**Station security patrol robot**

**Who and why**
- Railway operators need a machine that patrols concourses and platforms, films what happens and lets the public call staff.
- It drives itself on stored routes among passengers.

**Volume and cost**
- Ten a year, built to order.
- A premium product. Reliability matters more than unit cost, but ten a year must carry any tooling.

**Size and mass**
- At most 700 mm wide, 1,150 mm long and 1,850 mm tall; at most 200 kg.
- Turns round within a 1.3 m circle.
- Cameras front and rear, at least 1.35 m above the floor.

**Duty**
- Eight hours at 200 W average from a 25.6 V supply; recharged within 2.5 hours, shut and locked.
- At least 3 km/h; ramps of 5 degrees.
- Crosses 5 mm tactile ribs and 10 mm sills, dry or wet, also from rest.

**Safety**
- Stops short of people in its path, and when it touches something; never drives down a stair.
- Stays standing under a 150 N push at its top, from the side or from behind.
- The emergency stop takes a 250 N slap.
- Whatever sticks out low at either end takes 800 N from an adult's foot.
- With no power, one person can release it and push it away.

**Environment and access**
- Indoors and under platform roofs: dust, wet shoes, daily wiping.
- No cables outside. Isolator, release and reset are behind a lock.

**Must fit**
- The navigation team's 3D laser scanner, at the very top with a view all round: 103.3 mm diameter, 71.7 mm high, one 1/4-20 screw, two 4 mm dowels 88.9 mm apart.
- Stop, call and reset controls for 22.3 mm panel holes (IEC 60947-5-1).

**Design reasoning**

**What the station asks of it**

The design mass is 172 kg, or 1,687 N. A 5 degree ramp pulls back with 1,687 × sin 5° = 147 N. Rolling adds about 34 N, and gaining 0.5 m/s² another 86 N: 267 N in all. A 150 N push at the very top, 1,675 mm up, makes 251 Nm. The battery must give 200 W × 8 h = 1,600 Wh.

**Turning in a crowd without falling over**

1. *Drive wheels at mid-length, a caster at each corner.* The farthest point from the middle is a bumper end, √(200² + 515²) = 552 mm away, so the robot turns in a 1.10 m circle. With the drive axle on the rear casters' line, 305 mm back, the circle would be 1.69 m, which the brief rules out.

2. *Heavy things low.* Two battery modules lie between 60 and 195 mm above the floor. The casters stand 400 mm apart across and 610 mm along. Even with the casters swung inward by their 25 mm trail, 1,687 × 0.175 = 295 Nm hold it up, against the push's 251 Nm.

3. *Sprung drive wheels.* Six rigid wheels would leave the drive wheels light on any rib. Each drive wheel therefore sits on a trailing rocker, 200 mm behind its pivot. A 680 N spring acts 80 mm from that pivot: 680 × 80 / 200 = 272 N at the wheel. The weight of rocker, motor and wheel brings this to about 425 N, so the two wheels carry half the robot. They move 17 mm up and down. A 10 mm spring-steel bar joins the rockers and resists roll.

**Driving in 440 mm between the tyres**

4. *Right-angle gearmotors, standing upright.* An inline unit with the same motor would be 80 + 88 + 68 = 236 mm long, behind a flange only 140 mm from the centreline. Two cannot fit.

5. *Torque.* The ramp needs 267 × 0.1 / 2 = 13.4 Nm a wheel. The motor gives 0.8 Nm × 30 × 0.8 = 19 Nm. At 98 rpm a 200 mm wheel runs at 3.7 km/h.

6. *Bearings.* The wheel overhangs the outer of two 6205 bearings by 42.5 mm, and they stand 36 mm apart. The outer one carries 425 × 78.5 / 36 = 927 N, which is light for its size. They sit in their own housing, so the gearbox's own bearings carry hardly any wheel load.

**Seeing ankles, stairs and faces**

7. *One open slot round the waist.* Three planar scanners hang under the deck, one in front and two at the rear corners. Separate windows would each cut the view. Skirt and body stand 83 mm apart, and tabs narrow this to 31 mm in front of each scanner. The price is that four 28 mm steel posts must join the chassis to everything above.

8. *Stopping.* From 1.03 m/s with 0.15 s delay and 1.5 m/s², the robot stops in 0.155 + 0.354 = 0.51 m. On a wet ramp, with about 740 N left on the two drive wheels, it brakes at (0.3 × 740 − 147) / 172 = 0.44 m/s² and needs about 1.4 m. The front field reaches 1.7 m. A fourth scanner under the collar's nose looks down for stairs.

9. *Touch comes last.* A tape switch lies in each foam bumper. A crawl of 0.08 m/s stops in 14 mm on the level, within the foam's 18 mm. A blocked end takes away only that direction, so the robot can back off.

10. *Two slotted aluminium masts* carry cameras at 1,520 mm, lamps, intercom, stop button and top scanner. A gloss black acrylic neck hides them. A clear tube guards the scanner.

**Covers for ten robots a year**

11. *Vacuum-formed ABS, 3 mm.* Injection tools for covers this large would never pay back. Forming needs draft and open shapes, so the body is split into front and rear shells, a hatch, side panels and strips. Seams and openings are routed afterwards.

12. *One lock.* The hatch hangs on hooks and magnets and has a cam lock. Behind it are isolator, brake release, reset key and the bolts that hold the side panels.

13. *Steel below, aluminium above.* The chassis is laser-cut S235 on 30 × 30 × 2 tube, welded. The deck and most plates above are laser-cut 5052. Neither needs moulds or press tools.

**Power, heat and cables**

14. Two 1,024 Wh modules give 2,048 Wh. The charge socket looks out of the slot, so the covers stay shut.

15. A filter fan draws air from under the skirt. At 45 m³/h, 150 W warm it by about 10 K. It leaves above the slot and under the neck's cap.

16. Battery and motor cables rise through grommets in the deck, with slack for the rockers. Signal cables run up the masts. Front and rear shells each part at one plug.

**Making**
- Chassis, rockers, steel brackets: laser-cut or sawn, bent or welded, then powder-coated or zinc-plated. Pivot bores are reamed after welding.
- Pins, axles, hubs, housings: turned.
- Collar and end strips: routed from plate.
- Wells, bezels, shell lugs, seam pockets: printed.
- Bought: gearmotors, casters, wheels, batteries, drivers, safety relay, computers, sensors.

**Assembly and service**
1. Weld, ream, coat; press in the bushes.
2. Fit casters, rockers, anti-roll bar and wheels.
3. Slide in the batteries; fit the bumper carriers.
4. Screw masts, uprights, low scanners and drive electronics to the deck, and set it on its posts; add computers, side plates, shoulder plate and the neck's equipment.
5. Lay and test the wiring while the slot is still open.
6. Fit slot liner, skirt, shells, neck, collar, side panels and, last, the hatch.

A battery comes out from the end. Two screws free the skirt end, two the carrier and two the module.

**Check against the brief**
- Size: met; 610 of 700 mm wide, about 1,013 of 1,150 long over the bumpers, 1,675 of 1,850 tall.
- Mass: met; 172 kg, perhaps 174 with wiring, of 200.
- Turning circle: met, 1.10 m of 1.3. It cannot turn on the spot while a field at either end is blocked.
- Camera height: met, 1,498 mm at the lower lens against 1,350.
- Eight hours: met with new modules; 2,048 Wh against 1,600. They must be replaced before they fade to 78%.
- Recharge: 62.5 Ah at 32 A takes 1.95 h before any taper; to be tested.
- Speed: met, 3.7 km/h against 3. Ramp: met, 13.4 Nm of 19. On a wet one the tyres hold 0.3 × 740 = 222 N against 147 + 34 = 181 N, so it climbs but gathers speed slowly.
- Ribs: estimated push 215 N, against about 0.3 × 740 = 222 N of grip in the wet; to be tested. A drive wheel that starts against a rib needs a friction of 0.33, more than the 0.3 of a wet floor: **missed** there from rest. Sills: a 10 mm sill needs about 335 N. Dry grip is about 410 N in reverse, where it is least: to be tested. Wet grip is then 295 N even at a friction of 0.4: **missed** for a wet sill from rest; it must be taken on the move. Both call for a tread that grips at 0.55 in the wet, as a wheel meets the sill at cos⁻¹ (90 / 100) = 25.8° and tan 25.8° = 0.48 is the bare least; if tests find none, the buyer must say whether a run-up will do.
- Push at the top: under a steady push it stays standing. From the side it leans about 1 degree. From behind it can nod about 6 degrees; with casters swung inward this starts at about 130 N. Soft wheel springs cost that. A sudden shove: **missed**, as nothing damps the nod; dampers on the rockers must keep it from tipping, and their place and strength are to be worked out, then tested.
- Stop button: estimated movement 1.3 mm inside a 4 mm gap, of which tolerances may take 2.3 mm. Together they take 1.3 + 2.3 = 3.6 mm, so in a 3 mm gap a slap could make its well touch the neck; to be tested.
- Step on a bumper, at its outermost corner: the nearer spacer takes 800 × 310 / 220 = 1,127 N, and 1,127 N × 100 mm / 762 mm³ = 148 MPa, which S235 bears. One caster sees about 235 + 800 × 820 / 610 = 1,310 N, which a 120 kg rating (1,177 N) would not cover. The casters are therefore rated for 200 kg (1,962 N): met. That leaves room for foam round the corners, which will let a foot stand farther out; the foam's mounts there must bear the same 800 N.
- Stopping for people: to be tested with upright ones. **Missed** for someone lying on the floor, as the slot's scanners can look over them; the low sensors called for next must stop the robot short.
- Stopping on touch: **missed** at the corners and sides; the tapes cover only the middle 384 mm of each end. Above a crawl the robot also runs on past the foam's 18 mm. Down a wet ramp even a crawl does: 12 + 80² / (2 × 440) = 19 mm, so the foam must give more or the crawl be slower. Foam and tape must run right round the skirt; the brief leaves 45 mm a side. Sensors that see whatever the foam can meet, without breaking its ring, must slow it to a crawl before any touch, as the slot's scanners look out about 300 mm up and the ultrasonic ones 370 mm, over a foot or a low bag; to be tested.
- Stairs: forward to be tested; **missed** in reverse, where no scanner looks down. One that watches the floor behind must bar reverse at an edge; its place is to be worked out.
- Pushing without power: a half turn opens and latches both brakes; effort to be tested. **Missed** on a ramp, where 147 − 34 = 113 N then pull it away: the release must close when let go. One person must hold it and push at once, so its grip must move up from 680 mm to hand height, still behind the lock; its place and its cables' way are to be worked out.
- Charging shut, locked controls, no outside cables: met.
- Dust and wiping: the intake is filtered; to be tested.
- Scanner's mounting (1/4-20 screw, dowels 88.9 mm apart) and 22.3 mm controls: met. The scanner looks out through the clear tube; its view is to be tested.
- Stored routes, filming, calls to staff and reliability: to be tested on a built robot with its software.
- Cost: not costed; whether ten a year carry the covers' forming moulds must be worked out before release.

**Next**
1. Work out and draw what is still open above: tyres that grip in the wet, dampers on the rockers, foam and tape right round the skirt that also suit a wet ramp, sensors that stop the robot short of people on the floor and slow it before any other touch, a scanner for the floor behind, and a brake release that closes when let go. The model that follows has none of them.
2. Build and test them. All hold up its release: the tyres until they grip or the buyer allows a run-up, the rest since people could be hurt.

design.py (build123d, millimetres) builds the pieces and their assembly, and ends with product, the parts list, where each made piece names the folder of its shop programs. Its other words: bodies: what moves as one, the first standing still; joins: how the copies of a body hold; joints: a tree, each at 0 in the pose drawn; stops: copies that meet at the end of a range; couples: gears, screws, belts and cables; rolls: how it runs on the floor; springs: their two ends; cables: drawn only; order: each copy with the way it comes from, and how far; show: about six seconds of the product at work; along: threaded on before the wire is fixed; yearly: how many are made in a year; spec: the ratings, loads, sizes and flows of such a product; drives: what moves each axis; harnesses: wires and cables with their ends, holds and runs, cut to length. Part 1 of 5:

FILE: design.py
"""A six-wheeled station patrol robot. The front is toward -y; +x is the robot's left."""
import math
from contextlib import contextmanager
from functools import cache

from build123d import *


# ---- Skin. A row: height, half width, reach to the front, reach to the rear, then how full the outline is
# (2 is an ellipse) across and along at the front, across and along at the rear, and last the draft of the sides.
BODY = ((330, 305, 444, 430, 2.6, 5.5, 5.4, 9.0, 0),
        (590, 280, 414, 405, 2.4, 4.6, 4.4, 7.4, 0),
        (850, 223, 297, 327, 2.3, 3.7, 3.4, 5.8, 0),
        (1110, 133, 194, 226, 2.2, 2.8, 2.5, 4.3, 0))
NECK = ((860, 189, 266, 276, 2.1, 3.8, 2.9, 2.9, 1.5),
        (1110, 132, 165, 196, 2.07, 3.2, 2.6, 2.6, 1.5),
        (1360, 98, 107, 122, 2.03, 2.6, 2.3, 2.3, 1.5),
        (1610, 87, 87, 87, 2.0, 2.0, 2.0, 2.0, 1.5))
HEIGHT = 1675
SKIN = 3
SEAM_GAP, NECK_GAP, BOND = 2, 0.4, 0.1
DEEP_DRAWN = {"Front shell": 0.15, "Rear hatch": 0.1}  # their walls are formed so much thicker, inward
BODY_FOOT, STRIP_TOP, REAR_SPLIT, NECK_TOP = 346, 412, 617, 1606
FRONT_SEAM = ((-259, STRIP_TOP), (-235, 610), (-165, 803), (-101, 950))  # (y, z)
REAR_SEAM = ((338, STRIP_TOP), (306, REAR_SPLIT), (225, 843), (95, 1060))
COLLAR_HEIGHT, COLLAR_TILT, COLLAR_THICK, NOSE_ROUND = 992, 25, 26, 5
COLLAR_EDGE = ((COLLAR_THICK, 0), (6, 0), (3, 1.1), (1, 2.9), (0, 5))  # under its top, inside the skin
SEAT_STEPS = ((0, 2, 1.5), (2, 14, 2), (14, COLLAR_THICK, 2))  # steps of the neck's opening: from, to, gap
COLLAR = Plane((0, 0, COLLAR_HEIGHT), (1, 0, 0), (0, -math.sin(math.radians(COLLAR_TILT)), math.cos(math.radians(COLLAR_TILT))))
NOSE_AT, NOSE_R, NOSE_THICK, NOSE_EYE, NOSE_GAP, NOSE_NOTCH, NOTCH_R = -363, 50, 17, 38, 116, 58, 26  # in the collar's plane
COLLAR_SCREW_TURNS, INSERT_HOLE = (65, 105, 150, 210, 255, 295), (5, 12)  # M4 inserts

# ---- Skirt. An end, along the middle of its wall: which way, reach, crown radius and half angle, corner radius and angle, last flat
SKIRT_WALL, SKIRT_HALF, SKIRT_FOOT, SKIRT_SPLIT, SKIRT_TOP, SKIRT_FLAT = 4, 300, 35, 182, 263, 5
FRONT_END = (-1, 443, 1200, 6, 188, 77, 6)
REAR_END = (1, 426, 2400, 5, 93, 70, 8)
TAB_RAMP, TAB_ROUND, LOW_TAB_TOP, HIGH_TAB_FOOT = 25, 12, 284, 315  # the tabs hide the three low scanners
TABS = {FRONT_END: ((-47, 47),), REAR_END: ((238, 320), (-320, -238))}  # ramps' middles, along the wall
POCKET_AT, POCKET_LENGTH, POCKET_DEPTH = {FRONT_END: 180, REAR_END: 174}, 52, 12
POCKET_Z, POCKET_FLOOR, POCKET_BACK, POCKET_BLOCK = SKIRT_SPLIT - POCKET_DEPTH / 2, 10, 14, 120  # behind the bands
END_STRIP_TOP, END_STRIP_THICK, END_STRIP_CORNER, END_STRIP_HALF = 118, 16, 32, {FRONT_END: 280, REAR_END: 306}
BUMPER_Z, BUMPER_LENGTH, BUMPER_R, BUMPER_DEPTH, BUMPER_CAP = 83, 400, 36, 54, 3
BUMPER_RAIL, BUMPER_TAPE, BUMPER_SCREW_X, SPACER_D, SPACER_SOCKET = (40, 12), (16, 5.5), 110, 20, (30, 35)
BUMPER_WAYS = (-BUMPER_SCREW_X, 0, BUMPER_SCREW_X)  # through a skirt end, for the bumper's two spacers and its lead
LINER_CORE, LINER_Y, LINER_FLOOR, LINER_HOLE = (500, 750, 125), -5, 254, 7
LINER_SEAM = 4  # the liner parts behind each of the three low scanners

# ---- Openings in the skin
SONAR_Z, SONAR_PORT, SONAR_PITCH, SONAR_D, BEZEL_DEPTH = 370, (54, 21), 26, 16, 12
SONARS = ((0, 0), (43, 45), (90, 90), (135, 135), (180, 180), (225, 225), (270, 270), (317, 315))  # place round the skin, heading
LAMP_Z, LAMP_D, LENS_THICK, LENS_ROUND = 1411, 36, 11, 3
CAMERA_Z, CAMERA_EYES = 1520, ((22, 16), (-22, 22))  # colour and depth lens: above the middle, across
CALL_Z, CALL_WELL, STOP_Z, STOP_WELL, BUTTON_HOLE = 1097, 44, 1147, 66, 22.3  # IEC 60947-5-1 panel hole
SPEAKER_Z, SPEAKER_PORT, SPEAKER_EARS = 1045, (58, 24), 38
PORT_GAP = 3  # round what the frame carries through a cover: bends stray 1.1, forming 0.5, stops 0.3, and 15 K add 0.4
STOP_GAP = 4  # round the stop button's well, which a slap moves another 1.3
DEPTH_CAMERA_Z, DEPTH_CAMERA_Y, DEPTH_CAMERA_PORT = 898, -205, (94, 20)
CAP_TOP, CAP_SCREW_R, CAP_COUNTERBORE, GUARD_D, GUARD_SEAT = 1614, 75, (6.5, 3), 130, 4
CAP_D, CAP_BORE, CAP_SPIGOT, CAP_THICK, CAP_ROUND = 174, 105, 136, 10, 5
RIM_SPREAD, RIM_SCREW_TURN, RIM_GRIP = 55, 20, 5
TONGUE, TONGUE_LAP, TONGUE_Z = (24, 40), 10, (1060, 1350, 1500)
LOCK_Z, LOCK_D, LOCK_FLATS, LOCK_GRIP, LOCK_CAM = 812, 19, 16, 17, 32  # a cam lock for the 19 x 16 double-D hole, in the hatch
LOCK_PLATE, LOCK_PLATE_SINK = (50, 34, 1.5), 3.2

# ---- Running gear
WHEEL_D, WHEEL_WIDTH, TRACK, WHEEL_PCD = 200, 50, 490, 76
AXLE_Z = WHEEL_D / 2
PIVOT, ROCKER_SWING = (-200, 80), 5  # (y, z)
CASTER_X, CASTER_Y, CASTER_D, CASTER_TRAIL, CASTER_HEIGHT, CASTER_HOLES = 200, 305, 100, 25, 150, (60, 80)
CASTER_PIVOT, CASTER_SWING, CASTER_AXLE = (-38, -90), 9, (CASTER_TRAIL, CASTER_D / 2 - CASTER_HEIGHT)  # (y, z) from the middle of the plate
CASTER_SEAT, CASTER_SPRING = (-22, -45), (12.5, 25, 38)  # where the spring bears on the swing arm; its bore, diameter and fitted length
ROLL_AT, ROLL_D, ROLL_LENGTH = (-75, 100), 10, 342  # the anti-roll bar: (y, z), diameter, length
ROLL_BOSS_X, ROLL_BOSS, ROLL_BUSH, ROLL_KEEPER = 128, (25, 56), (14, 40), 47  # diameter and length; the keeper screw, along the boss
ROLL_PLAY = 0.1
ROCKER_X, HEAVY, PLATE = 140, 10, 6
STOP_AT, STOP_BUSH = (125, 114), (30, 40)
PIN_D, PIN_LENGTH, PIN_HEAD, PIN_SCREWS = 20, 98, (50, 4), 18
CENTRE_HOLE = 2
BOSS_D, BOSS_LENGTH, BUSH_D, BUSH_FLANGE, END_PLAY = 40, 77.5, 24, (30, 2), 0.3
AXLE_D, AXLE_SEAT, BEARING_D, HOUSING_SEAT, BEARING_WIDTH = 25, 25.01, 52, 52.02, 15  # 6205: pressed on k6, sliding in H7
INNER_BEARING, OUTER_BEARING = 159, 195  # along the axle, from the robot's middle
AXLE_START, AXLE_SHOULDER, AXLE_END, AXLE_COLLAR, AXLE_THREAD, AXLE_WASHER = 70, 251, 284, 31, 16, 6
KEY_WIDTH, KEY_HEIGHT, KEY_SINK, KEYS = 8, 7, 4, ((105, 50), (232, 28))  # DIN 6885 A: middle, length
HOUSING_SPIGOT, HOUSING_FLANGE, HOUSING_BARREL = (62, 136), (110, 160), (68, 216)  # diameter, where it ends
HOUSING_THROAT, HOUSING_PCD, CIRCLIP_GROOVE = 45, 90, (55, 2.15)  # DIN 472
HUB_NOSE, HUB_BODY, HUB_FLANGE, HUB_PILOT = (35, 219), (50, 228), (98, 240), (49.95, 255)
GEARHEAD, MOTOR_LEAD_Z = (100, 80), 292
BAIL_X, BAIL_PIVOT_Z, BAIL_Z, BAIL_SWING, SHEATH_STOP = ROCKER_X - GEARHEAD[1] / 2, 255, 319.5, 10, 44  # the stop stands so far inward of the bail
SPRING_Y, SPRING_SHELF, SPRING_D, SPRING_WIRE, SPRING_COILS, SPRING_FREE = -120, 140, 45, 5.5, 6, 96
SEAT_FLANGE, SEAT_SPIGOT = (49, 3), (32, 11)

# ---- Chassis
FLOOR_Z, FLOOR_HALF, WAIST_HALF, BAY_START, CHASSIS_END = 50, 110, 50, 90, 370
TUBE, TUBE_WALL, TUBE_R, TUBE_VENT, RAIL_X, RAIL_Z = 30, 2, 3, 6.5, 190, 215
WALL_X, LUG_X, MID_RAIL_Y, END_RAIL_Y, FLANGE_Y = 104, 194, -SPRING_Y, 270, CHASSIS_END - HEAVY
TOP_PLATE_Z = RAIL_Z + TUBE
MOTOR_WINDOW, LEAD_WINDOW, LEAD_TIE_INSET = (320, 176), (200, 196), 12  # in the top plate; the batteries' leads are tied so far from their edges
BATTERY, BATTERY_Y, BATTERY_FOOT, BATTERY_TONGUE, BATTERY_SCREWS = (170, 248, 135), 212, (160, 26, 10), (70, 14, 6), (65, 138)
STAY_Y, STAY_THICK, STAY_SCREW_X = 125, 6, 94
CARRIER, CARRIER_Y, CARRIER_SCREWS = (280, 82), CHASSIS_END + HEAVY, (126, 118)
RIB, RIB_THICK, RIB_GAP, RIB_INSET = (36, 15, 130), 4, 0.6, 18  # behind the skirt: depth at its root and tip, length
POST_D, POST_AT, PILLAR_THREAD = 28, (150, 295), 2.5  # its depth, in diameters
EDGE_BREAK = 0.3  # x 45 degrees, on both faces of the plates that a hand meets under the skirt or in the scanning slot; drawn square

# ---- Upper frame
DECK_Z, DECK_THICK, SHOULDER_Z = 348, 5, 745
DECK_TOP, SHOULDER_TOP = DECK_Z + DECK_THICK, SHOULDER_Z + DECK_THICK
POST_LENGTH = DECK_Z - TOP_PLATE_Z - PLATE
PROFILE, PROFILE_BORE, PROFILE_TAP, MAST_X, MAST_TOP, CROWN_THICK, RING_Z = 30, 6.8, 24, 45, 1589, 8, 1250
UPRIGHT_X, UPRIGHT_Y = 150, (-120, 220)
SIDE_PLATE_Z, BOARD_Z, BOARD_THICK, STANDOFF = (420, 700), 560, 1.6, 10
POWER_BOARD, IO_BOARD, LAMP_BOARD = (260, 110), (130, 80), (46, 54)
# The boards' sockets: name, x, y, nets from pin 1 on. A1 to A3 and B1 to B3 are the two channels of the emergency stop, C1 to C4 and
# D1 to D4 those of the interlocks; M and N are the ends of the two electrodes of the front (1, 2) and rear (3, 4) bumper tape.
POWER_PLUGS = {"J1": ("Battery", 108, -40, "GND +24V"), "J2": ("Computers", -58, -44, "+24V_PC GND +19V GND"),
               "J3": ("Front", -86, -44, "+24V_SCAN GND FIELD1A FIELD1B NEAR FAR +12V GND +12V GND"),
               "J4": ("Upper", -70, 44, "+12V GND " * 4 + "+24V_SCAN GND FIELD4A FIELD4B A1 A2 B1 B2"),
               "J5": ("Front bumper", -34, -44, "M1 M2 N1 N2"), "J6": ("Rear bumper", -16, -44, "M3 M4 N3 N4"),
               "J7": ("Safety relay", 21, -44, "+24V_STOP GND RESET FEEDBACK COIL1 COIL2 M1 M2 N1 N2 M3 M4 N3 N4 FIELD1A FIELD1B FIELD2A FIELD2B FIELD3A FIELD3B"),
               "J8": ("Rear", 73, -44, "+24V_SCAN GND FIELD2A FIELD2B +24V_SCAN GND FIELD3A FIELD3B COIL1 GND +24V_STOP MIRROR COIL2 GND MIRROR FEEDBACK"),
               "J9": ("Service", 80, 44, "+24V_STOP RESET C1 C2 D1 D2 A2 A3 B2 B3"), "J10": ("Signal board", 30, 44, "+5V GND STOPPED HEARTBEAT +24V_SCAN GND"),
               "J11": ("Relay guards", 36, -29, "NEAR FAR FIELD4A FIELD4B WATCHDOG A1 A3 B1 B3 C4 C1 D4 D1"), "J12": ("Driver logic", -12, -30, "+24V_LOGIC GND " * 2),
               "J13": ("Covers", -10, 44, "C2 C3 D2 D3 C3 C4 D3 D4")}
SONAR_GROUPS = {"J3": ("Rear", -30, (5, 4, 3)), "J7": ("Side", 0, (6, 2)), "J2": ("Front", 30, (7, 0, 1))}
SIGNAL_PLUGS = {"J1": ("Supply", -30, 32, "+5V GND STOPPED HEARTBEAT"), "J4": ("Mast", 30, 32, "+5V BLUE RED +5V BLUE RED CALL GND"), "J5": ("USB", 53, 0, "USB_DM USB_DP GND GND"),
                **{ref: (f"{word} sonars", x, -32, " ".join(f"+5V GND ECHO{k}" for k in numbers)) for ref, (word, x, numbers) in SONAR_GROUPS.items()}}
LAMP_PLUGS = {"J1": ("Lamp", 0, -20.5, "+5V BLUE RED")}
LAMP_SCREW_X, LAMP_SPACER = 18, 55
SERVICE_Y, SERVICE_Z, SERVICE_THICK, SERVICE_SCREWS = 310, 680, 4, (110, 288)
SHELL_STAY_TURN, SHELL_STAY_PAD, SHELL_STAY_SCREW = 160, (602, 572), 626
ISOLATOR, BRAKE_RELEASE, CHARGE_SOCKET, KEY_X = (-70, 50, 27), (0, 36, 19), (0, 40, 22), 108  # x, body diameter, screws from the middle
BOWDEN_DRUM, BOWDEN_DEPTH = 11, 24  # the release knob's drum: its diameter, and how far behind the service plate's face the cables leave it
INLET_Y, INLET_Z, INLET_NOSE, INLET_DEEP = 330, 300, 38, 20  # the charge socket hangs under the deck, and looks back out of the scanning slot
INLET_PORT, INLET_PORT_AT = CHARGE_SOCKET[1] + 2 * PORT_GAP, (CHARGE_SOCKET[0], INLET_Y + INLET_NOSE, INLET_Z)
INLET_SPAN, INLET_FOOT, INLET_SCREWS = (-132, 40), 28, [(x, INLET_Y - 16) for x in (-122, -40, 30)]
BOX, BOX_Y, BOX_WALL, BOX_FEET, BOX_MOUNT, FAN, FAN_Y, FAN_Z = (320, 184, 94), -243, 1.5, (292, 156), 15, 60, (-36, 36), 40
COMPUTERS = {"Vision computer": ((-60, 8), (150, 140, 60)), "Navigation computer": ((80, 20), (110, 116, 50))}
LINER_SCREWS = {**{word: [(side * x, y) for x, y in ((110, -355), (222, -190), (222, 20), (222, 245))] for side, word in ((1, "Left"), (-1, "Right"))},
                "Rear": [(-110, 345), (110, 345)]}
LOW_SCANNERS = ((0, -412, 0), (244, 364, 135), (-244, 364, 225))  # x, y, heading
SCANNER_BASE, SCANNER_HEAD, SCANNER_SCREWS, SCANNER_PLUG_HOLE, DROP_SCANNER_SINK = (50, 35), 43, 20, 24, 72
CALL_PLATE_Y, STOP_PLATE_Y, STOP_THICK = -140, 150, 4
MAST_PIN, COLLAR_STAY_AT, COLLAR_STAY_SCREW = (4, 30), (125, -240), 22
COLLAR_PLATE, GASKET, GASKET_SQUEEZED = 5, 6, 4.5
COLLAR_PLATE_SINK = COLLAR_THICK + COLLAR_PLATE
# Bought units on flanges: size, then x, y and turn of each copy
DECK_UNITS = {"Motor driver": ((60, 110, 36), (104, 70, 0), (-104, 70, 0)), "Main fuse": ((44, 60, 16), (-28, 120, 0)),
              "Branch fuse": ((24, 56, 16), (-100, 234, 0)), "Return bar": ((22, 130, 16), (30, 158, 0)),
              "Contactor": ((48, 48, 56), (-45, 234, 0), (85, 234, 0))}
SHOULDER_UNITS = {"Network switch": ((50, 170, 44), (-20, 200, 90)), "Router": ((70, 80, 28), (150, 160, 0)),
                  "Scanner interface": ((60, 80, 28), (130, 45, 0)), "Amplifier": ((50, 70, 24), (100, -100, 0))}
SERVICE_UNITS = {"Precharge resistor": ((24, 50, 16), (-45, 470, 90))}  # on the service plate's inner face: x, z and turn
INLET_UNITS = {"Charge diode": ((30, 50, 16), (-86, INLET_Z, 90))}  # on the inlet bracket's inner face, likewise
SWITCH_UNITS = {"Cover switch": ((14, 36, 16), (224, 0, 0), (-224, 0, 180))}  # under the shoulder plate
RELAY_AT, RELAY_WIDTH, DIN_RAIL = (215, 185), 45, 70
INTAKE_AT, INTAKE_FAN, INTAKE_HOLE, INTAKE_SCREWS = (-115, -51), (92, 35), 88, 82.5
EXHAUST_SLOT, EXHAUST_X, EXHAUST_Y = (80, 8), (258, 274), (-60, 35, 130)  # in the deck's overhang, over the scanning slot
BUS_GROMMET, BOWDEN_GROMMET, CHARGE_GROMMET, BUMPER_GROMMETS = (38, -50), (0, 254), (36, 257), ((190, 5), (190, 47))
DECK_GROMMETS = ((0, -45), (78, 175), (-78, 175), *BUMPER_GROMMETS, BUS_GROMMET, BOWDEN_GROMMET, CHARGE_GROMMET)
SHOULDER_GROMMETS = ((150, 258), (-150, 258), (190, -30), (-190, -30))
GROMMET_HOLE = 28
CLEAR = {3: 3.4, 4: 4.5, 5: 5.5, 6: 6.6, 8: 9, 10: 11}

# Each side panel's bolt lies along y under the shoulder plate, and passes two eyes on the panel
BOLT_D, BOLT_X, BOLT_DROP, BOLT_Y, BOLT_THREAD, BOLT_CRANK, BOLT_BEND = 6, 214, 34, (-108, 305), 20, 28, 12
BOLT_BEARERS = {"Bolt seat": (-96, BOLT_D), "Bolt guide": (177, 7)}  # y, hole
EYE_Z, EYE_TURNS, EYE_PAD, EYE_REACH, EYE_HOLE, SWITCH_MAGNET_Z = 720, (78.5, 111.5), 34, 39.5, 10, 735

# Cover brackets: height, lean of the leg, how far up the leg its pad lies, width
BRACKET_THICK, PAD_WIDTH, BRACKET_FOOT, BRACKET_SCREW = 3, 24, 40, 25
BRACKETS = {"Skirt bracket": (30, 0, 18, PAD_WIDTH), "Deck bracket": (30, 3.3, 18, PAD_WIDTH), "Seam bracket": (92, 6.5, 80, 36),
            "Shell bracket": (42, 18.7, 30, 36), "High catch bracket": (42, 14.2, 30, PAD_WIDTH), "Hatch bracket": (42, 19, 30, PAD_WIDTH),
            "Low catch bracket": (92, 4.9, 80, 60), "Lock keeper": (44, 19, 34, 60), **dict.fromkeys(("Bolt seat", "Bolt guide"), (46, 0, BOLT_DROP, PAD_WIDTH))}
LUG_HEIGHT, LUG_REACH, LUG_TAIL = 16, 40, 5  # a shell's lug reaches past the seam, under the side panel
MAGNET, HOOK_THICK, TOE_DEPTH, TOE_PLAY = (20, 9), 1.5, 7, 1.5

UP, DOWN = (0, 0, 1), (0, 0, -1)
ON_FLOOR = (Align.CENTER, Align.CENTER, Align.MIN)
HANGING = (Align.CENTER, Align.CENTER, Align.MAX)


def sin(degrees):
    return math.sin(math.radians(degrees))


def cos(degrees):
    return math.cos(math.radians(degrees))


def facing(at, way, x_dir=None):
    """A place at a point, with its z along way."""
    return Location(Plane(Vector(at), x_dir=x_dir, z_dir=Vector(way)))


def corners(length, width, x=0, y=0):
    return [(x + i * length / 2, y + j * width / 2) for i in (-1, 1) for j in (-1, 1)]


def circle_of(d, count, start=0):
    return [(d / 2 * cos(start + 360 * k / count), d / 2 * sin(start + 360 * k / count)) for k in range(count)]


def holes(d, spots):
    """Round holes in the open sketch."""
    with Locations(*[tuple(spot)[:2] for spot in spots]):
        Circle(d / 2, mode=Mode.SUBTRACT)


# ---------------------------------------------------------------- the skin's surfaces

def skin_point(rows, z, turn):
    """The skin at height z. turn runs from 0 at the front over 90 on the left to 180 behind."""
    weights = [math.prod((z - other[0]) / (row[0] - other[0]) for other in rows if other is not row) for row in rows]
    half, front, rear, *full, draft = (sum(w * row[k] for w, row in zip(weights, rows)) for k in range(1, 9))
    across, along = sin(turn), -cos(turn)
    reach, m, n = (front, *full[:2]) if along < 0 else (rear, *full[2:])
    r = 1.3
    for _ in range(10):
        a, b = abs(r * across) ** m, abs(r * along) ** n
        r -= r * (a + b - 1) / (m * a + n * b)
    y = reach * r * along
    return Vector((half - abs(y) * sin(draft)) * r * across, y, z)


def skin_normal(rows, z, turn):
    around = skin_point(rows, z, turn + 0.1) - skin_point(rows, z, turn - 0.1)
    return around.cross(skin_point(rows, z + 1, turn) - skin_point(rows, z - 1, turn)).normalized()


def under_skin(rows, z, turn, depth):
    """The point at height z that lies depth under the skin."""
    n = skin_normal(rows, z, turn)
    return skin_point(rows, z, turn) - Vector(n.X, n.Y) * (depth / (1 - n.Z ** 2))


def skin_at_collar(rows, sink, turn, depth=0):
    """Where the skin crosses the plane that lies sink under the collar's top, in that plane's coordinates."""
    z = COLLAR_HEIGHT
    for _ in range(7):
        p = under_skin(rows, z, turn, depth)
        z = COLLAR_HEIGHT + (p.Y * sin(COLLAR_TILT) - sink) / cos(COLLAR_TILT)
    return Vector(p.X, (p.Y - sink * sin(COLLAR_TILT)) / cos(COLLAR_TILT), -sink)


def smooth(points, closed=False):
    return Edge.make_spline(points, periodic=closed, parameters=list(range(len(points) + closed)))


@cache
def sector(rows, heights, turns, depth=0, wall=None):
    """A loft of part of the skin, at depth under it: a wall, or solid to its chord."""
    sections = []
    for k in range(8):
        z = heights[0] + (heights[1] - heights[0]) * k / 7
        outer, inner = ([under_skin(rows, z, t, d) for t in range(turns[0], turns[1] + 1, 5)] for d in (depth, depth + (wall or 0)))
        closing = [Edge.make_line(outer[-1], inner[-1]), smooth(inner[::-1]), Edge.make_line(inner[0], outer[0])] if wall else [Edge.make_line(outer[-1], outer[0])]
        sections.append(Wire([smooth(outer), *closing]))
    return Solid.make_loft(sections)


def level_outline(rows, z, depth):
    return Face(Wire([smooth([under_skin(rows, z, t, depth) - Vector(0, 0, z) for t in range(0, 360, 10)], True)]))


def collar_outline(rows, sink, depth=0):
    return Face(Wire([smooth([skin_at_collar(rows, sink, t, depth) for t in range(180, 540, 10)], True)]))


def along_skirt(end, s, out=0):
    """The point s along a skirt end from its middle (toward +x), out from the middle of its wall, and the normal there."""
    way, reach, crown, crown_angle, corner, corner_angle, _ = end
    x, y, heading, left = 0, reach, 0, abs(s)
    for radius, size in ((crown, crown_angle), (0, SKIRT_FLAT), (corner, corner_angle), (0, 99)):
        run = min(left, math.radians(size) * radius if radius else size)
        new = heading + math.degrees(run / radius) if radius else heading
        x += radius * (sin(new) - sin(heading)) if radius else run * cos(heading)
        y += radius * (cos(new) - cos(heading)) if radius else -run * sin(heading)
        heading, left = new, left - run
    normal = Vector(math.copysign(sin(heading), s), way * cos(heading))
    return Vector(math.copysign(x, s), way * y) + normal * out, normal


def skirt_stations(end):
    """Where the arcs and flats of a skirt end meet, from one edge to the other."""
    _, _, crown, crown_angle, corner, corner_angle, last = end
    runs = (math.radians(crown_angle) * crown, SKIRT_FLAT, math.radians(corner_angle) * corner, last)
    half = [sum(runs[:k]) for k in range(1, 5)]
    return [-s for s in half[::-1]] + half


def skirt_line(end, out):
    s = skirt_stations(end)
    spans = [[along_skirt(end, v, out)[0] for v in (a, (a + b) / 2, b)] for a, b in zip(s, s[1:])]
    return [Edge.make_three_point_arc(*p) if k % 2 else Edge.make_line(p[0], p[2]) for k, p in enumerate(spans)]


def between(one, other):
    """The plan between two lines that run the same way."""
    return Face(Wire([*one, *other, Edge.make_line(one[0] @ 0, other[0] @ 0), Edge.make_line(one[-1] @ 1, other[-1] @ 1)]))


def inside_skirt(gap):
    return between(*(skirt_line(end, -SKIRT_WALL / 2 - gap) for end in (FRONT_END, REAR_END)))


def across_wall(end, span, z_root, z_tip, ramp, radius):
    """A tab or notch whose two ends, at span, each stand square to the skirt's wall."""
    halves, back = [], math.copysign(10, z_root - z_tip)
    for s, way in zip(span, (1, -1)):
        at, normal = along_skirt(end, s)
        onward = (along_skirt(end, s + way * 0.01)[0] - along_skirt(end, s - way * 0.01)[0]).normalized()
        shape = ((-60, z_root + back), (-60, z_root), (-ramp / 2, z_root), (ramp / 2, z_tip), (170, z_tip), (170, z_root + back))
        face = Face(Wire.make_polygon([at - normal * 80 + onward * u + Vector(0, 0, z) for u, z in shape]))
        bends = [v for v in face.vertices() if abs((Vector(v) - at).dot(onward)) < 20 and (ramp or abs(v.Z - z_tip) < 1)]
        halves.append(Solid.extrude(face.fillet_2d(radius, bends), normal * 110))
    return halves[0] & halves[1]


def sonar_place(turn, heading):
    """On the skin, with z outward and x level."""
    return facing(skin_point(BODY, SONAR_Z, turn), (sin(heading), -cos(heading), 0), (cos(heading), sin(heading), 0))


def bracket_place(kind, level, turn, stand_off=0, crowned=False):
    """A cover bracket on a plate at height level, moved out until its pad meets the inside of the cover."""
    _, lean, pad, _ = BRACKETS[kind]
    z = level + pad * cos(lean) + stand_off * sin(lean)
    n = skin_normal(BODY, z, turn)
    outward = Vector(n.X, n.Y).normalized()
    normal, leg = outward * cos(lean) + Vector(0, 0, sin(lean)), outward * -sin(lean) + Vector(0, 0, cos(lean))
    middle = under_skin(BODY, z, turn, SKIN)
    spread = 0 if crowned else PAD_WIDTH / (skin_point(BODY, z, turn + 1) - skin_point(BODY, z, turn - 1)).length
    sag = min((under_skin(BODY, z + dz, turn + dt, SKIN) - middle).dot(normal) for dz in (-13, 13) for dt in (-spread, spread))
    return facing(middle + normal * (sag - stand_off) - leg * (pad + sag * sin(lean) / cos(lean)), UP, -outward)


def screw_spot(bracket):
    return (bracket * Pos(BRACKET_SCREW, 0, 0)).position


def flange_spots(units):
    return [(Pos(x, y) * Rot(Z=turn) * Pos(0, way * (size[1] / 2 + 6))).position for size, *places in units.values() for x, y, turn in places for way in (-1, 1)]


def low_scanner_place(x, y, heading):
    return Pos(x, y, DECK_Z) * Rot(Z=heading) * Rot(Y=180)


def rib_places(end, beside):
    """Ribs back the skirt in its corners, and on both sides of each corner seam."""
    edge = skirt_stations(end)[-1]
    spots = [along_skirt(end, side * s, -SKIRT_WALL / 2) for side in (1, -1) for s in (beside, edge - RIB_INSET)]
    spots += [(Vector(side * SKIRT_INSIDE, along_skirt(end, edge)[0].Y - end[0] * RIB_INSET), Vector(side, 0)) for side in (1, -1)]
    return [facing(at - normal * RIB_GAP + Vector(0, 0, TOP_PLATE_Z), DOWN, -normal) for at, normal in spots]


def board_holes(size):
    return corners(size[0] - 10, size[1] - 10) + ([(0, -25), (0, 25)] if size[0] > 150 else [])


SKIRT_INSIDE, STAY_BRACKET_Z = SKIRT_HALF - SKIRT_WALL, FLOOR_Z - STAY_THICK - BRACKET_THICK
CATCH, STAY_TOP = MAGNET[1] + HOOK_THICK, SHELL_STAY_PAD[0] + BRACKET_THICK
SKIRT_BRACKETS = {side: [facing((side * SKIRT_INSIDE, y, z), way, (-side, 0, 0)) for y, z, way in (
    (-170, TOP_PLATE_Z, DOWN), (170, TOP_PLATE_Z, DOWN), (-STAY_Y, STAY_BRACKET_Z, UP), (STAY_Y, STAY_BRACKET_Z, UP))] for side in (1, -1)}
SEAM_POCKETS = {end: [facing(at + Vector(0, 0, POCKET_Z), UP, normal) for at, normal in (
    along_skirt(end, s, -SKIRT_WALL / 2 - BOND) for s in (apart, -apart))] for end, apart in POCKET_AT.items()}
STRIP_BRACKETS = {"Left side strip": (("Deck bracket", DECK_TOP, (67, 122)),), "Right side strip": (("Deck bracket", DECK_TOP, (238, 293)),)}
SHELL_BRACKETS = {"Front shell": (("Seam bracket", DECK_TOP, (57, 303)), ("Shell bracket", SHOULDER_TOP, (57, 303))),
                  "Rear shell": (("Seam bracket", DECK_TOP, (131, 229)),)}
CATCH_BRACKETS = {"Left side panel": (("Low catch bracket", DECK_TOP, (72, 117)), ("High catch bracket", SHOULDER_TOP, (75, 105))),
                  "Right side panel": (("Low catch bracket", DECK_TOP, (243, 288)), ("High catch bracket", SHOULDER_TOP, (255, 285))),
                  "Rear hatch": (("Hatch bracket", SHOULDER_TOP, (162, 198)), ("High catch bracket", STAY_TOP, (162, 198)))}
COVER_BRACKETS = {**STRIP_BRACKETS, **SHELL_BRACKETS, **CATCH_BRACKETS}
LOCK = facing(skin_point(BODY, LOCK_Z, 180), skin_normal(BODY, LOCK_Z, 180), (-1, 0, 0))
KEEPER = bracket_place("Lock keeper", SHOULDER_TOP, 180, LOCK_GRIP - SKIN - BRACKET_THICK - 0.2)
KEEPER_FEET = [Pos(Y=side * 18) for side in (-1, 1)]


@cache
def pads_of(cover):
    """Each bracket as it would stand right behind the place where it holds its cover."""
    stand_off = LUG_HEIGHT * (cover in SHELL_BRACKETS) + CATCH * (cover in CATCH_BRACKETS) + BOND * (cover in (*DEEP_DRAWN, *SHELL_BRACKETS))
    return [(kind, bracket_place(kind, level, turn, stand_off, cover in SHELL_BRACKETS)) for kind, level, turns in COVER_BRACKETS[cover] for turn in turns]


def bolt_bearers(side):
    return [(kind, facing((side * BOLT_X, y, SHOULDER_Z), DOWN, (0, y, 0))) for kind, (y, _) in BOLT_BEARERS.items()]


def toward_side(bracket):
    """1 if the side panel lies along the bracket's y, else -1."""
    return -math.copysign(1, bracket.y_axis.direction.Y * bracket.position.Y)


def brackets_of(cover):
    return [(kind, place * Pos(Y=toward_side(place) * LUG_REACH * (cover in SHELL_BRACKETS))) for kind, place in pads_of(cover)]


def bracket_screws(level):
    spots = [screw_spot(place) for cover in COVER_BRACKETS for _, place in brackets_of(cover)]
    return [spot for spot in spots if abs(spot.Z - level) < 10]


STAY_SPOT = bracket_screws(STAY_TOP)[0]  # the rear shell's stays carry the hatch's lower catches
SHELL_STAY_X = STAY_SPOT.X


def collar_screws():
    return [(skin_at_collar(BODY, COLLAR_THICK, t, 4) + skin_at_collar(NECK, COLLAR_THICK, t)) / 2 for t in COLLAR_SCREW_TURNS]


# ---------------------------------------------------------------- covers

def seam(points, way):
    """A side seam, moved half a gap forward (-1) or back (1)."""
    spots = [(y + way * SEAM_GAP / 2, z) for y, z in points]
    Line((spots[0][0], 300), spots[0])
    Spline(*spots)
    return (spots[0][0], 300), spots[-1]


def side_view(front, rear, bottom, top=None):
    """What a cover takes of the skin, seen from the side: between two seams (None: right to that end), up to top or to the collar."""
    with BuildSketch(Plane.YZ) as view:
        with BuildLine():
            ends = [seam(points, way) if points else Line((-way * 480, 300), (-way * 480, 1200)).vertices() for points, way in ((front, 1), (rear, -1))]
            Line(ends[0][0], ends[1][0])
            Line(ends[0][1], ends[1][1])
        make_face()
        with Locations((0, bottom)):
            Rectangle(1000, (top or 1200) - bottom, align=(Align.CENTER, Align.MIN), mode=Mode.INTERSECT)
        with Locations(Pos(0, COLLAR_HEIGHT) * Rot(Z=COLLAR_TILT) * Pos(0, -COLLAR_THICK - SEAM_GAP)):
            Rectangle(1400, 600, align=(Align.CENTER, Align.MIN), mode=Mode.SUBTRACT)
    return view.sketch


# Each formed cover: rows, heights and turns of the skin that it is cut from
SECTORS = {"front_shell": (BODY, (290, 940), (-85, 85)), "rear_shell": (BODY, (290, 650), (115, 245)), "rear_hatch": (BODY, (580, 1110), (100, 260)),
           "side_panel": (BODY, (370, 1060), (30, 150)), "side_strip": (BODY, (320, 440), (45, 135)),
           "neck_front": (NECK, (810, 1630), (-90, 90)), "neck_rear": (NECK, (930, 1630), (90, 270))}


def skin_wall(name):
    return sector(*SECTORS[name], 0, SKIN)


def sonar_ports(*numbers):
    return [extrude(sonar_place(*SONARS[k]) * Pos(Z=-20) * SlotOverall(*SONAR_PORT), 30) for k in numbers]


def high_tabs(end):
    return [across_wall(end, span, BODY_FOOT, HIGH_TAB_FOOT, TAB_RAMP, TAB_ROUND) for span in TABS[end]]


def make_front_shell():
    view, ports = side_view(None, FRONT_SEAM, BODY_FOOT), sonar_ports(7, 0, 1)
    with BuildPart() as shell:
        extrude(view, 320, both=True)
        add(high_tabs(FRONT_END))
        with BuildSketch(Plane(COLLAR.origin, (1, 0, 0), -COLLAR.y_dir)):
            RectangleRounded(NOSE_GAP, 2 * NOSE_NOTCH, NOTCH_R)
        extrude(amount=450, mode=Mode.SUBTRACT)
        add(skin_wall("front_shell"), mode=Mode.INTERSECT)
        add(ports, mode=Mode.SUBTRACT)
    return shell.part


def make_rear_shell():
    view, ports = side_view(REAR_SEAM, None, HIGH_TAB_FOOT - 5, REAR_SPLIT - SEAM_GAP / 2), sonar_ports(3, 4, 5)
    with BuildPart() as shell:
        with Locations((0, 380, BODY_FOOT)):
            Box(800, 300, 300, align=ON_FLOOR)
        add(high_tabs(REAR_END))
        extrude(view, 320, both=True, mode=Mode.INTERSECT)
        add(skin_wall("rear_shell"), mode=Mode.INTERSECT)
        add(ports, mode=Mode.SUBTRACT)
    return shell.part


def double_d(play):
    """The cam lock's section, so much larger across."""
    with BuildSketch() as section:
        Circle((LOCK_D + play) / 2)
        Rectangle(LOCK_FLATS + play, 2 * LOCK_D, mode=Mode.INTERSECT)
        fillet(section.vertices(), 3.5)
    return section.sketch


def make_rear_hatch():
    view = side_view(REAR_SEAM, None, REAR_SPLIT + SEAM_GAP / 2)
    lock_hole = facing((LOCK * Pos(Z=-SKIN / 2)).position, (0, 1, 0), (1, 0, 0)) * double_d(0.6)
    with BuildPart() as hatch:
        extrude(view, 320, both=True)
        add(skin_wall("rear_hatch"), mode=Mode.INTERSECT)
        extrude(lock_hole, 15, both=True, mode=Mode.SUBTRACT)
    return hatch.part


def make_lock_plate():
    """Bonded inside the hatch: it takes the torque on the lock's flats, and its nut."""
    lock_hole = double_d(0.2)
    with BuildPart() as plate:
        with BuildSketch():
            RectangleRounded(*LOCK_PLATE[:2], 6)
            add(lock_hole, mode=Mode.SUBTRACT)
        extrude(amount=-LOCK_PLATE[2])
    return plate.part


@cache
def make_left_side_panel():
    view = side_view(FRONT_SEAM, REAR_SEAM, STRIP_TOP + SEAM_GAP / 2)
    with BuildPart() as panel:
        extrude(view, 320, both=True)
        add(skin_wall("side_panel"), mode=Mode.INTERSECT)
    return panel.part


def make_right_side_panel():
    return mirror(make_left_side_panel(), Plane.YZ)


@cache
def make_left_side_strip():
    view, ports = side_view(FRONT_SEAM, REAR_SEAM, BODY_FOOT, STRIP_TOP - SEAM_GAP / 2), sonar_ports(2)
    with BuildPart() as strip:
        extrude(view, 320, both=True)
        add(skin_wall("side_strip"), mode=Mode.INTERSECT)
        add(ports, mode=Mode.SUBTRACT)
    return strip.part


def make_right_side_strip():
    return mirror(make_left_side_strip(), Plane.YZ)


def neck_half(name, way, rounds, slots=()):
    with BuildPart() as half:
        with Locations(COLLAR.offset(GASKET_SQUEEZED - COLLAR_THICK)):
            Box(600, 1200, 900, align=ON_FLOOR)
        split(bisect_by=Plane.XY.offset(NECK_TOP), keep=Keep.BOTTOM)
        split(bisect_by=Plane((0, way * NECK_GAP / 2, 0), z_dir=(0, way, 0)))
        add(skin_wall(name), mode=Mode.INTERSECT)
        with BuildSketch(Plane.XZ):
            for z, d in ((LAMP_Z, LAMP_D), *((CAMERA_Z + up, d) for up, d in CAMERA_EYES), *rounds):
                with Locations((0, z)):
                    Circle(d / 2)
            for z, size in slots:
                with Locations((0, z)):
                    SlotOverall(*size)
        extrude(amount=-way * 300, mode=Mode.SUBTRACT)
    return half.part


def make_neck_front():
    return neck_half("neck_front", -1, [(CALL_Z, CALL_WELL)], [(SPEAKER_Z, SPEAKER_PORT), (DEPTH_CAMERA_Z, DEPTH_CAMERA_PORT)])


def make_neck_rear():
    return neck_half("neck_rear", 1, [(STOP_Z, STOP_WELL + 2 * (STOP_GAP - PORT_GAP))])


def make_neck_gasket():
    """Seals the foot of the neck, which hangs from the crown plate."""
    outside, inside = collar_outline(NECK, COLLAR_THICK, -0.4).translate((0, 0, GASKET)), collar_outline(NECK, COLLAR_THICK - GASKET, 14)
    with BuildPart() as gasket:
        extrude(Face(outside.outer_wire(), [inside.outer_wire()]), GASKET, dir=DOWN)
    return gasket.part


def nose_recess():
    with BuildSketch(Plane.XY.offset(-NOSE_THICK)) as recess:
        with Locations((0, NOSE_AT - 18)):
            RectangleRounded(NOSE_GAP, 84, 8)
    return recess.sketch


def neck_seat(top, bottom, gap):
    """The outline that clears the neck between two depths under the collar's top."""
    widest = [max((skin_at_collar(NECK, sink, turn, -gap) for sink in (top, bottom)), key=lambda p: math.hypot(p.X, p.Y)) for turn in range(180, 540, 10)]
    return Face(Wire([smooth([Vector(p.X, p.Y, -top) for p in widest], True)]))


def make_collar():
    """Built on its own plane, with its top at z = 0."""
    flank, recess = 36, nose_recess()
    with BuildPart() as nose:
        with BuildSketch():
            with BuildLine():
                tip = CenterArc((0, NOSE_AT), NOSE_R, -90, 80)
                side = Line(tip @ 1, tip @ 1 + (tip % 1) * 26)
                blend = JernArc(side @ 1, side % 1, flank, -48)
                Polyline(blend @ 1, blend @ 1 + (blend % 1) * 30, blend @ 1 + (-10, 40), (0, NOSE_AT + 100))
                mirror(about=Plane.YZ)
            make_face()
        extrude(amount=NOSE_THICK, dir=DOWN)
        fillet(nose.faces().sort_by(Axis.Z)[-1].edges(), NOSE_ROUND)
    with BuildPart() as collar:
        for rows in (COLLAR_EDGE[:2], COLLAR_EDGE[1:]):  # its flank, then its rounded edge
            loft([collar_outline(BODY, sink, depth) for sink, depth in rows])
        add(nose.part)
        for step in SEAT_STEPS:
            extrude(neck_seat(*step), COLLAR_THICK + 1, dir=DOWN, mode=Mode.SUBTRACT)
        extrude(recess, -COLLAR_THICK, mode=Mode.SUBTRACT)
        with Locations((0, NOSE_AT)):
            Hole(NOSE_EYE / 2)
        with Locations(*collar_screws()):
            Cylinder(INSERT_HOLE[0] / 2, INSERT_HOLE[1], align=ON_FLOOR, mode=Mode.SUBTRACT)
    return collar.part


def make_nose_lip():
    """Closes the front shell's notch under the drop scanner; built on the collar's plane."""
    top, bottom, pocket = DROP_SCANNER_SINK - SCANNER_BASE[1] - PORT_GAP - 2, NOSE_NOTCH - BOND, SCANNER_BASE[0] + 2 * PORT_GAP
    with BuildPart() as lip:
        with BuildSketch(Plane.XZ.offset(-NOSE_AT - 12)):
            RectangleRounded(NOSE_GAP - 2 * BOND, 2 * bottom, NOTCH_R - BOND)
        extrude(amount=70)
        loft([collar_outline(BODY, sink, -0.5) for sink in (NOSE_NOTCH + 1, top + 10)], ruled=True, mode=Mode.INTERSECT)
        with Locations((0, NOSE_AT, -bottom)):
            Cone(NOSE_R - 11, NOSE_R - 5, bottom - top, align=ON_FLOOR)
        with Locations((0, NOSE_AT + 12)):
            Box(130, 50, 150, align=(Align.CENTER, Align.MIN, Align.CENTER), mode=Mode.SUBTRACT)
        with BuildSketch(Plane.XY.offset(-top - 2)):
            with Locations((0, NOSE_AT)):
                RectangleRounded(pocket, pocket, 5 + PORT_GAP)
        extrude(amount=-30, mode=Mode.SUBTRACT)
        with BuildSketch():
            with Locations((0, NOSE_AT + 15)):
                SlotCenterToCenter(30, SCANNER_HEAD + 2 * PORT_GAP, rotation=90)
        extrude(amount=-NOSE_NOTCH, mode=Mode.SUBTRACT)
    return lip.part


def turned(*profile):
    """A piece turned about z from (diameter, z) corners."""
    with BuildPart() as piece:
        with BuildSketch(Plane.XZ):
            Polygon(*[(d / 2, z) for d, z in profile], align=None)
        revolve(axis=Axis.Z)
    return piece.part


CROWN_TOP, CAP_SEAT = MAST_TOP + CROWN_THICK, NECK_TOP + SEAM_GAP - CAP_TOP
RIM_SCREWS = [(side * CAP_SCREW_R * sin(RIM_SCREW_TURN), -CAP_SCREW_R * cos(RIM_SCREW_TURN)) for side in (-1, 1)]


def make_neck_rim():
    """Bonded into the top of a neck half, and screwed down on the crown plate."""
    plan, high, bore = level_outline(NECK, NECK_TOP, SKIN + BOND), CAP_TOP + CAP_SEAT - CROWN_TOP, CAP_SPIGOT / 2 + 0.3
    with BuildPart() as rim:
        with BuildSketch():
            add(plan)
            Circle(bore, mode=Mode.SUBTRACT)
            Polygon((0, 0), *[(side * 200 * sin(RIM_SPREAD), -200 * cos(RIM_SPREAD)) for side in (-1, 1)], align=None, mode=Mode.INTERSECT)
            holes(CLEAR[3] + 0.4, circle_of(2 * CAP_SCREW_R, 4, 45))
        extrude(amount=high, dir=UP)
        with Locations((0, 0, high)):
            Cone(bore, bore + 0.8, 0.8, align=HANGING, mode=Mode.SUBTRACT)
        with Locations(*at_height(high, RIM_SCREWS)):
            CounterBoreHole(CLEAR[3] / 2, CAP_COUNTERBORE[0] / 2, high - RIM_GRIP)
    return rim.part


def make_neck_tongue():
    """Bonded behind the front half's seam."""
    with BuildPart() as tongue:
        with BuildSketch():
            RectangleRounded(*TONGUE, 5)
        extrude(amount=-SKIN)
    return tongue.part


def make_neck_cap():
    """Flush with the neck, whose warm air leaves by the seam under it; z = 0 is its top."""
    blank = turned((CAP_BORE, -CAP_THICK), (CAP_SPIGOT, -CAP_THICK), (CAP_SPIGOT, CAP_SEAT), (CAP_D, CAP_SEAT), (CAP_D, 0),
                   (GUARD_D + BOND, 0), (GUARD_D + BOND, -GUARD_SEAT), (CAP_BORE, -GUARD_SEAT))
    with BuildPart() as cap:
        add(blank)
        fillet(cap.edges().filter_by(GeomType.CIRCLE).group_by(Axis.Z)[-1].sort_by(SortBy.RADIUS)[-1], CAP_ROUND)
        with Locations(*circle_of(2 * CAP_SCREW_R, 4, 45)):
            CounterBoreHole(CLEAR[3] / 2, CAP_COUNTERBORE[0] / 2, CAP_COUNTERBORE[1])
    return cap.part


def make_scanner_guard():
    with BuildPart() as guard:
        with BuildSketch():
            Circle(GUARD_D / 2)
            Circle(GUARD_D / 2 - SKIN, mode=Mode.SUBTRACT)
        extrude(amount=HEIGHT - SKIN - CAP_TOP + GUARD_SEAT)
    return guard.part


def make_guard_lid():
    with BuildPart() as lid:
        Cylinder(GUARD_D / 2, SKIN, align=ON_FLOOR)
    return lid.part

def make_lamp_lens():
    with BuildPart() as lens:
        Cylinder((LAMP_D - 2 * BOND) / 2, LENS_THICK, align=HANGING)
        fillet(lens.edges().sort_by(Axis.Z)[-1], LENS_ROUND)
    return lens.part


def skirt_band(end, bottom, top, tabs=(), notches=()):
    plan = between(skirt_line(end, SKIRT_WALL / 2), skirt_line(end, -SKIRT_WALL / 2))
    with BuildPart() as band:
        with Locations((0, 0, bottom)):
            Box(1000, 1100, top - bottom, align=ON_FLOOR)
        for span in tabs:
            add(across_wall(end, span, top, LOW_TAB_TOP, TAB_RAMP, TAB_ROUND))
        for span in notches:
            add(across_wall(end, span, top + 5, top - POCKET_DEPTH, 0, 7), mode=Mode.SUBTRACT)
        extrude(plan, 300, dir=UP, mode=Mode.INTERSECT)
        for at, normal in (along_skirt(end, s) for s in BUMPER_WAYS):
            pierce(normal, SPACER_D + 2, at + Vector(0, 0, BUMPER_Z))
    return band.part


def pocket_spans(end):
    return [(s - POCKET_LENGTH / 2, s + POCKET_LENGTH / 2) for s in (-POCKET_AT[end], POCKET_AT[end])]


def make_front_upper_band():
    return skirt_band(FRONT_END, SKIRT_SPLIT + SEAM_GAP / 2, SKIRT_TOP, tabs=TABS[FRONT_END])


def make_rear_upper_band():
    return skirt_band(REAR_END, SKIRT_SPLIT + SEAM_GAP / 2, SKIRT_TOP, tabs=TABS[REAR_END])


def make_front_lower_band():
    return skirt_band(FRONT_END, SKIRT_FOOT, SKIRT_SPLIT - SEAM_GAP / 2, notches=pocket_spans(FRONT_END))


def make_rear_lower_band():
    return skirt_band(REAR_END, SKIRT_FOOT, SKIRT_SPLIT - SEAM_GAP / 2, notches=pocket_spans(REAR_END))


def make_skirt_side():
    front, rear = (along_skirt(end, skirt_stations(end)[-1], SKIRT_WALL / 2)[0].Y - end[0] * SEAM_GAP for end in (FRONT_END, REAR_END))
    with BuildPart() as side:
        with BuildSketch(Plane.YZ):
            with Locations((front, SKIRT_FOOT)):
                Rectangle(rear - front, SKIRT_TOP - SKIRT_FOOT, align=Align.MIN)
        extrude(amount=SKIRT_WALL / 2, both=True)
    return side.part


def seam_pocket(radius):
    """Bonded behind both bands, it joins them and backs the notch in their seam, where the skirt end's screw lies. x points outward."""
    with BuildPart() as pocket:
        with Locations((-radius, 0)):
            Cylinder(radius, POCKET_BLOCK, rotation=(0, 0, 180))
        Box(2 * POCKET_BACK, POCKET_LENGTH + 12, POCKET_BLOCK, mode=Mode.INTERSECT)
        with BuildSketch(Plane.YZ.offset(-POCKET_FLOOR)):
            SlotOverall(POCKET_LENGTH, POCKET_DEPTH + 4)
        extrude(amount=POCKET_BACK, mode=Mode.SUBTRACT)
        pierce((1, 0, 0), CLEAR[5] + 0.5, (-POCKET_FLOOR, 0, 0))
    return pocket.part


def make_front_seam_pocket():
    return seam_pocket(FRONT_END[4] - SKIRT_WALL / 2)


def make_rear_seam_pocket():
    return seam_pocket(REAR_END[2] - SKIRT_WALL / 2)


def end_strip(end, tip):
    """Lies on the lower band, and thins to tip at its ends."""
    half = END_STRIP_HALF[end]
    face = [along_skirt(end, half * k / 12, SKIRT_WALL / 2 + END_STRIP_THICK - (END_STRIP_THICK - tip) * (k / 12) ** 4)[0] for k in range(-12, 13)]
    back = [along_skirt(end, s, -20)[0] for s in (half, -half)]
    band = between(skirt_line(end, SKIRT_WALL / 2 + BOND), [Edge.make_line((-SKIRT_HALF, 0), (SKIRT_HALF, 0))])
    with BuildPart() as strip:
        with BuildSketch(Plane.XY.offset(SKIRT_FOOT)):
            with BuildLine():
                Spline(*face)
                Polyline(face[-1], *back, face[0])
            make_face()
        extrude(amount=END_STRIP_TOP - SKIRT_FOOT, dir=UP)
        fillet(strip.edges().group_by(Axis.Z)[-1].sort_by(SortBy.LENGTH)[:2], END_STRIP_CORNER)
        fillet(strip.edges().filter_by(GeomType.BSPLINE).sort_by(Axis.Z)[-1], 6)
        extrude(band, 300, dir=UP, mode=Mode.SUBTRACT)
        pierce((0, 1, 0), SPACER_D, *[(x, end[0] * end[1], BUMPER_Z) for x in BUMPER_WAYS], depth=60)
    return strip.part


def make_front_end_strip():
    return end_strip(FRONT_END, 9)


def make_rear_end_strip():
    return end_strip(REAR_END, 12)


def bumper_section():
    with Locations((BUMPER_DEPTH - BUMPER_R, 0)):
        Circle(BUMPER_R)
    Rectangle(BUMPER_DEPTH + 1, 3 * BUMPER_R, align=(Align.MIN, Align.CENTER), mode=Mode.INTERSECT)


def make_bumper_foam():
    """A foam profile along z; x points away from the robot. Its lips are bonded to the rail's edges, and a rib lies on the switch tape."""
    (wide, thick), (_, tape) = BUMPER_RAIL, BUMPER_TAPE
    with BuildPart() as foam:
        with BuildSketch():
            bumper_section()
            Rectangle(2 * (thick + tape + 3), wide, mode=Mode.SUBTRACT)
            with Locations((thick + tape, 0)):
                Rectangle(4, 10, align=(Align.MIN, Align.CENTER))
        extrude(amount=BUMPER_LENGTH / 2 - BUMPER_CAP, both=True)
    return foam.part


def make_bumper_cap():
    with BuildPart() as cap:
        with BuildSketch():
            bumper_section()
        extrude(amount=BUMPER_CAP / 2, both=True)
    return cap.part


def make_bumper_rail():
    with BuildPart() as rail:
        with BuildSketch(Plane.YZ):
            Rectangle(BUMPER_RAIL[0], BUMPER_LENGTH - 2 * BUMPER_CAP - 2)
            holes(12, [(0, 0)])
        extrude(amount=BUMPER_RAIL[1])
        with Locations(Plane.YZ.offset(BUMPER_RAIL[1])), GridLocations(0, 2 * BUMPER_SCREW_X, 1, 2):
            CounterSinkHole(CLEAR[8] / 2, 9, counter_sink_angle=90)
    return rail.part


def liner_form(depth, floor):
    """The liner's core on a floor of that size, depth under its outside."""
    length, width, corner = LINER_CORE
    with BuildPart() as form:
        with BuildSketch(Plane((0, LINER_Y, LINER_FLOOR + SKIN - depth))):
            RectangleRounded(length - 1.9 * depth, width - 1.9 * depth, corner - 0.95 * depth)
        extrude(amount=DECK_Z - LINER_FLOOR - SKIN, taper=3)
        fillet(form.edges().group_by(Axis.Z)[-1], 9 - depth)
        with Locations((0, LINER_Y, LINER_FLOOR + SKIN - depth)):
            Box(*floor, 20, align=HANGING)
        fillet(form.faces().filter_by(Plane.XY).sort_by(Axis.Z)[1].inner_wires()[0].edges(), 12 + depth)
    return form.part


@cache
def whole_liner():
    outside, inside, plan = liner_form(0, (700, 1000)), liner_form(SKIN, (720, 1020)), inside_skirt(1.5)
    with BuildPart() as liner:
        add(outside)
        add(inside, mode=Mode.SUBTRACT)
        with BuildSketch():
            add(plan)
            with Locations((0, LINER_Y)):
                RectangleRounded(LINER_CORE[0] - 80, LINER_CORE[1] - 70, 70, mode=Mode.SUBTRACT)
            holes(LINER_HOLE, sum(LINER_SCREWS.values(), []))
        extrude(amount=DECK_TOP, dir=UP, mode=Mode.INTERSECT)
    return liner.part


def liner_seam(x, way):
    """A point on the front (-1) or rear (1) edge of the seam that runs at 45 degrees under a rear scanner."""
    across, along, _ = LOW_SCANNERS[1]
    return x, along - across + abs(x) + way * LINER_SEAM / 2 / cos(45)


@cache
def make_left_slot_liner():
    whole, near, far = whole_liner(), LINER_SEAM / 2, SKIRT_HALF + 20
    with BuildPart() as liner:
        add(whole)
        with BuildSketch():
            Polygon((near, -500), (far, -500), liner_seam(far, -1), liner_seam(near, -1), align=None)
        extrude(amount=DECK_TOP, dir=UP, mode=Mode.INTERSECT)
    return liner.part


def make_right_slot_liner():
    return mirror(make_left_slot_liner(), Plane.YZ)


def make_rear_slot_liner():
    whole, far = whole_liner(), SKIRT_HALF + 20
    with BuildPart() as liner:
        add(whole)
        with BuildSketch():
            Polygon(*[liner_seam(x, 1) for x in (-far, 0, far)], align=None)
        extrude(amount=DECK_TOP, dir=UP, mode=Mode.INTERSECT)
        pierce((0, 1, 0), INLET_PORT, INLET_PORT_AT, depth=20)
    return liner.part


def make_sonar_bezel():
    with BuildPart() as bezel:
        with BuildSketch():
            SlotOverall(SONAR_PORT[0] - 2 * BOND, SONAR_PORT[1] - 2 * BOND)
            holes(SONAR_D + 0.4, [(-SONAR_PITCH / 2, 0), (SONAR_PITCH / 2, 0)])
        extrude(amount=-BEZEL_DEPTH)
    return bezel.part


def button_well(plate_y, z, d, half):
    """A cup from the button's plate out to the neck's skin."""
    seat = Plane((0, plate_y, z), (1, 0, 0), (0, plate_y, 0))
    with BuildPart() as well:
        with Locations(seat):
            Cylinder(d / 2 - PORT_GAP, 60, align=ON_FLOOR)
            Cylinder(BUTTON_HOLE / 2 + 0.1, 10, mode=Mode.SUBTRACT)
        with Locations(seat.offset(2)):
            Cylinder(d / 2 - PORT_GAP - 2, 60, align=ON_FLOOR, mode=Mode.SUBTRACT)
        add(sector(*SECTORS[half]), mode=Mode.INTERSECT)
    return well.part


def make_call_well():
    return button_well(CALL_PLATE_Y, CALL_Z, CALL_WELL, "neck_front")


def make_stop_well():
    return button_well(STOP_PLATE_Y, STOP_Z, STOP_WELL, "neck_rear")


def make_speaker_grille():
    seat = Plane((0, CALL_PLATE_Y, SPEAKER_Z), (1, 0, 0), (0, -1, 0))
    with BuildPart() as grille:
        with BuildSketch(seat):
            SlotOverall(*[size - 2 * PORT_GAP for size in SPEAKER_PORT])
        extrude(amount=70)
        add(sector(*SECTORS["neck_front"]), mode=Mode.INTERSECT)
        with BuildSketch(seat):
            SlotOverall(2 * SPEAKER_EARS + 12, 30)
            holes(2.3, [(-SPEAKER_EARS, 0), (SPEAKER_EARS, 0)])
        extrude(amount=9)
        with BuildSketch(seat):
            with GridLocations(0, 5, 1, 3):
                SlotOverall(42, 2.4)
        extrude(amount=70, mode=Mode.SUBTRACT)
    return grille.part


# ---------------------------------------------------------------- chassis

def tube(length):
    with BuildPart() as rail:
        with BuildSketch():
            RectangleRounded(TUBE, TUBE, TUBE_R)
            RectangleRounded(TUBE - 2 * TUBE_WALL, TUBE - 2 * TUBE_WALL, TUBE_R - TUBE_WALL, mode=Mode.SUBTRACT)
        extrude(amount=length / 2, both=True)
        with Locations(Plane.YZ):
            Cylinder(TUBE_VENT / 2, TUBE, align=ON_FLOOR, mode=Mode.SUBTRACT)  # vent and drain
    return rail.part


def make_long_rail():
    return tube(2 * CHASSIS_END)


def make_cross_rail():
    return tube(2 * RAIL_X - TUBE)


def battery_screws():
    return corners(2 * BATTERY_SCREWS[0], 2 * (BATTERY_Y + BATTERY_SCREWS[1]))


def make_floor_plate():
    with BuildPart() as floor:
        with BuildSketch() as plan:
            Rectangle(2 * FLOOR_HALF, 2 * CHASSIS_END)
            with Locations((WAIST_HALF + 50, 0), (-WAIST_HALF - 50, 0)):
                Rectangle(100, 2 * BAY_START - 20, mode=Mode.SUBTRACT)
            fillet(plan.vertices(), 6)
            holes(8, battery_screws())
            holes(6, corners(2 * STAY_SCREW_X, 2 * STAY_Y))
        extrude(amount=HEAVY)
    return floor.part


def make_battery_stop():
    """A module slides up to it, and its tongue goes under the bridge."""
    wide, _, high = BATTERY_TONGUE
    with BuildPart() as stop:
        with BuildSketch(Plane.XZ) as outline:
            Rectangle(wide + 50, 25, align=(Align.CENTER, Align.MIN))
            fillet(outline.vertices().group_by(Axis.Y)[-1], 6)
            Rectangle(wide + 1, 2 * high + 1, mode=Mode.SUBTRACT)
        extrude(amount=PLATE)
    return stop.part


def bay_wall_outline(way):
    with Locations((way * (BAY_START + CHASSIS_END - 4) / 2, (FLOOR_Z + HEAVY + RAIL_Z) / 2)):
        Rectangle(CHASSIS_END - 4 - BAY_START, RAIL_Z - FLOOR_Z - HEAVY)
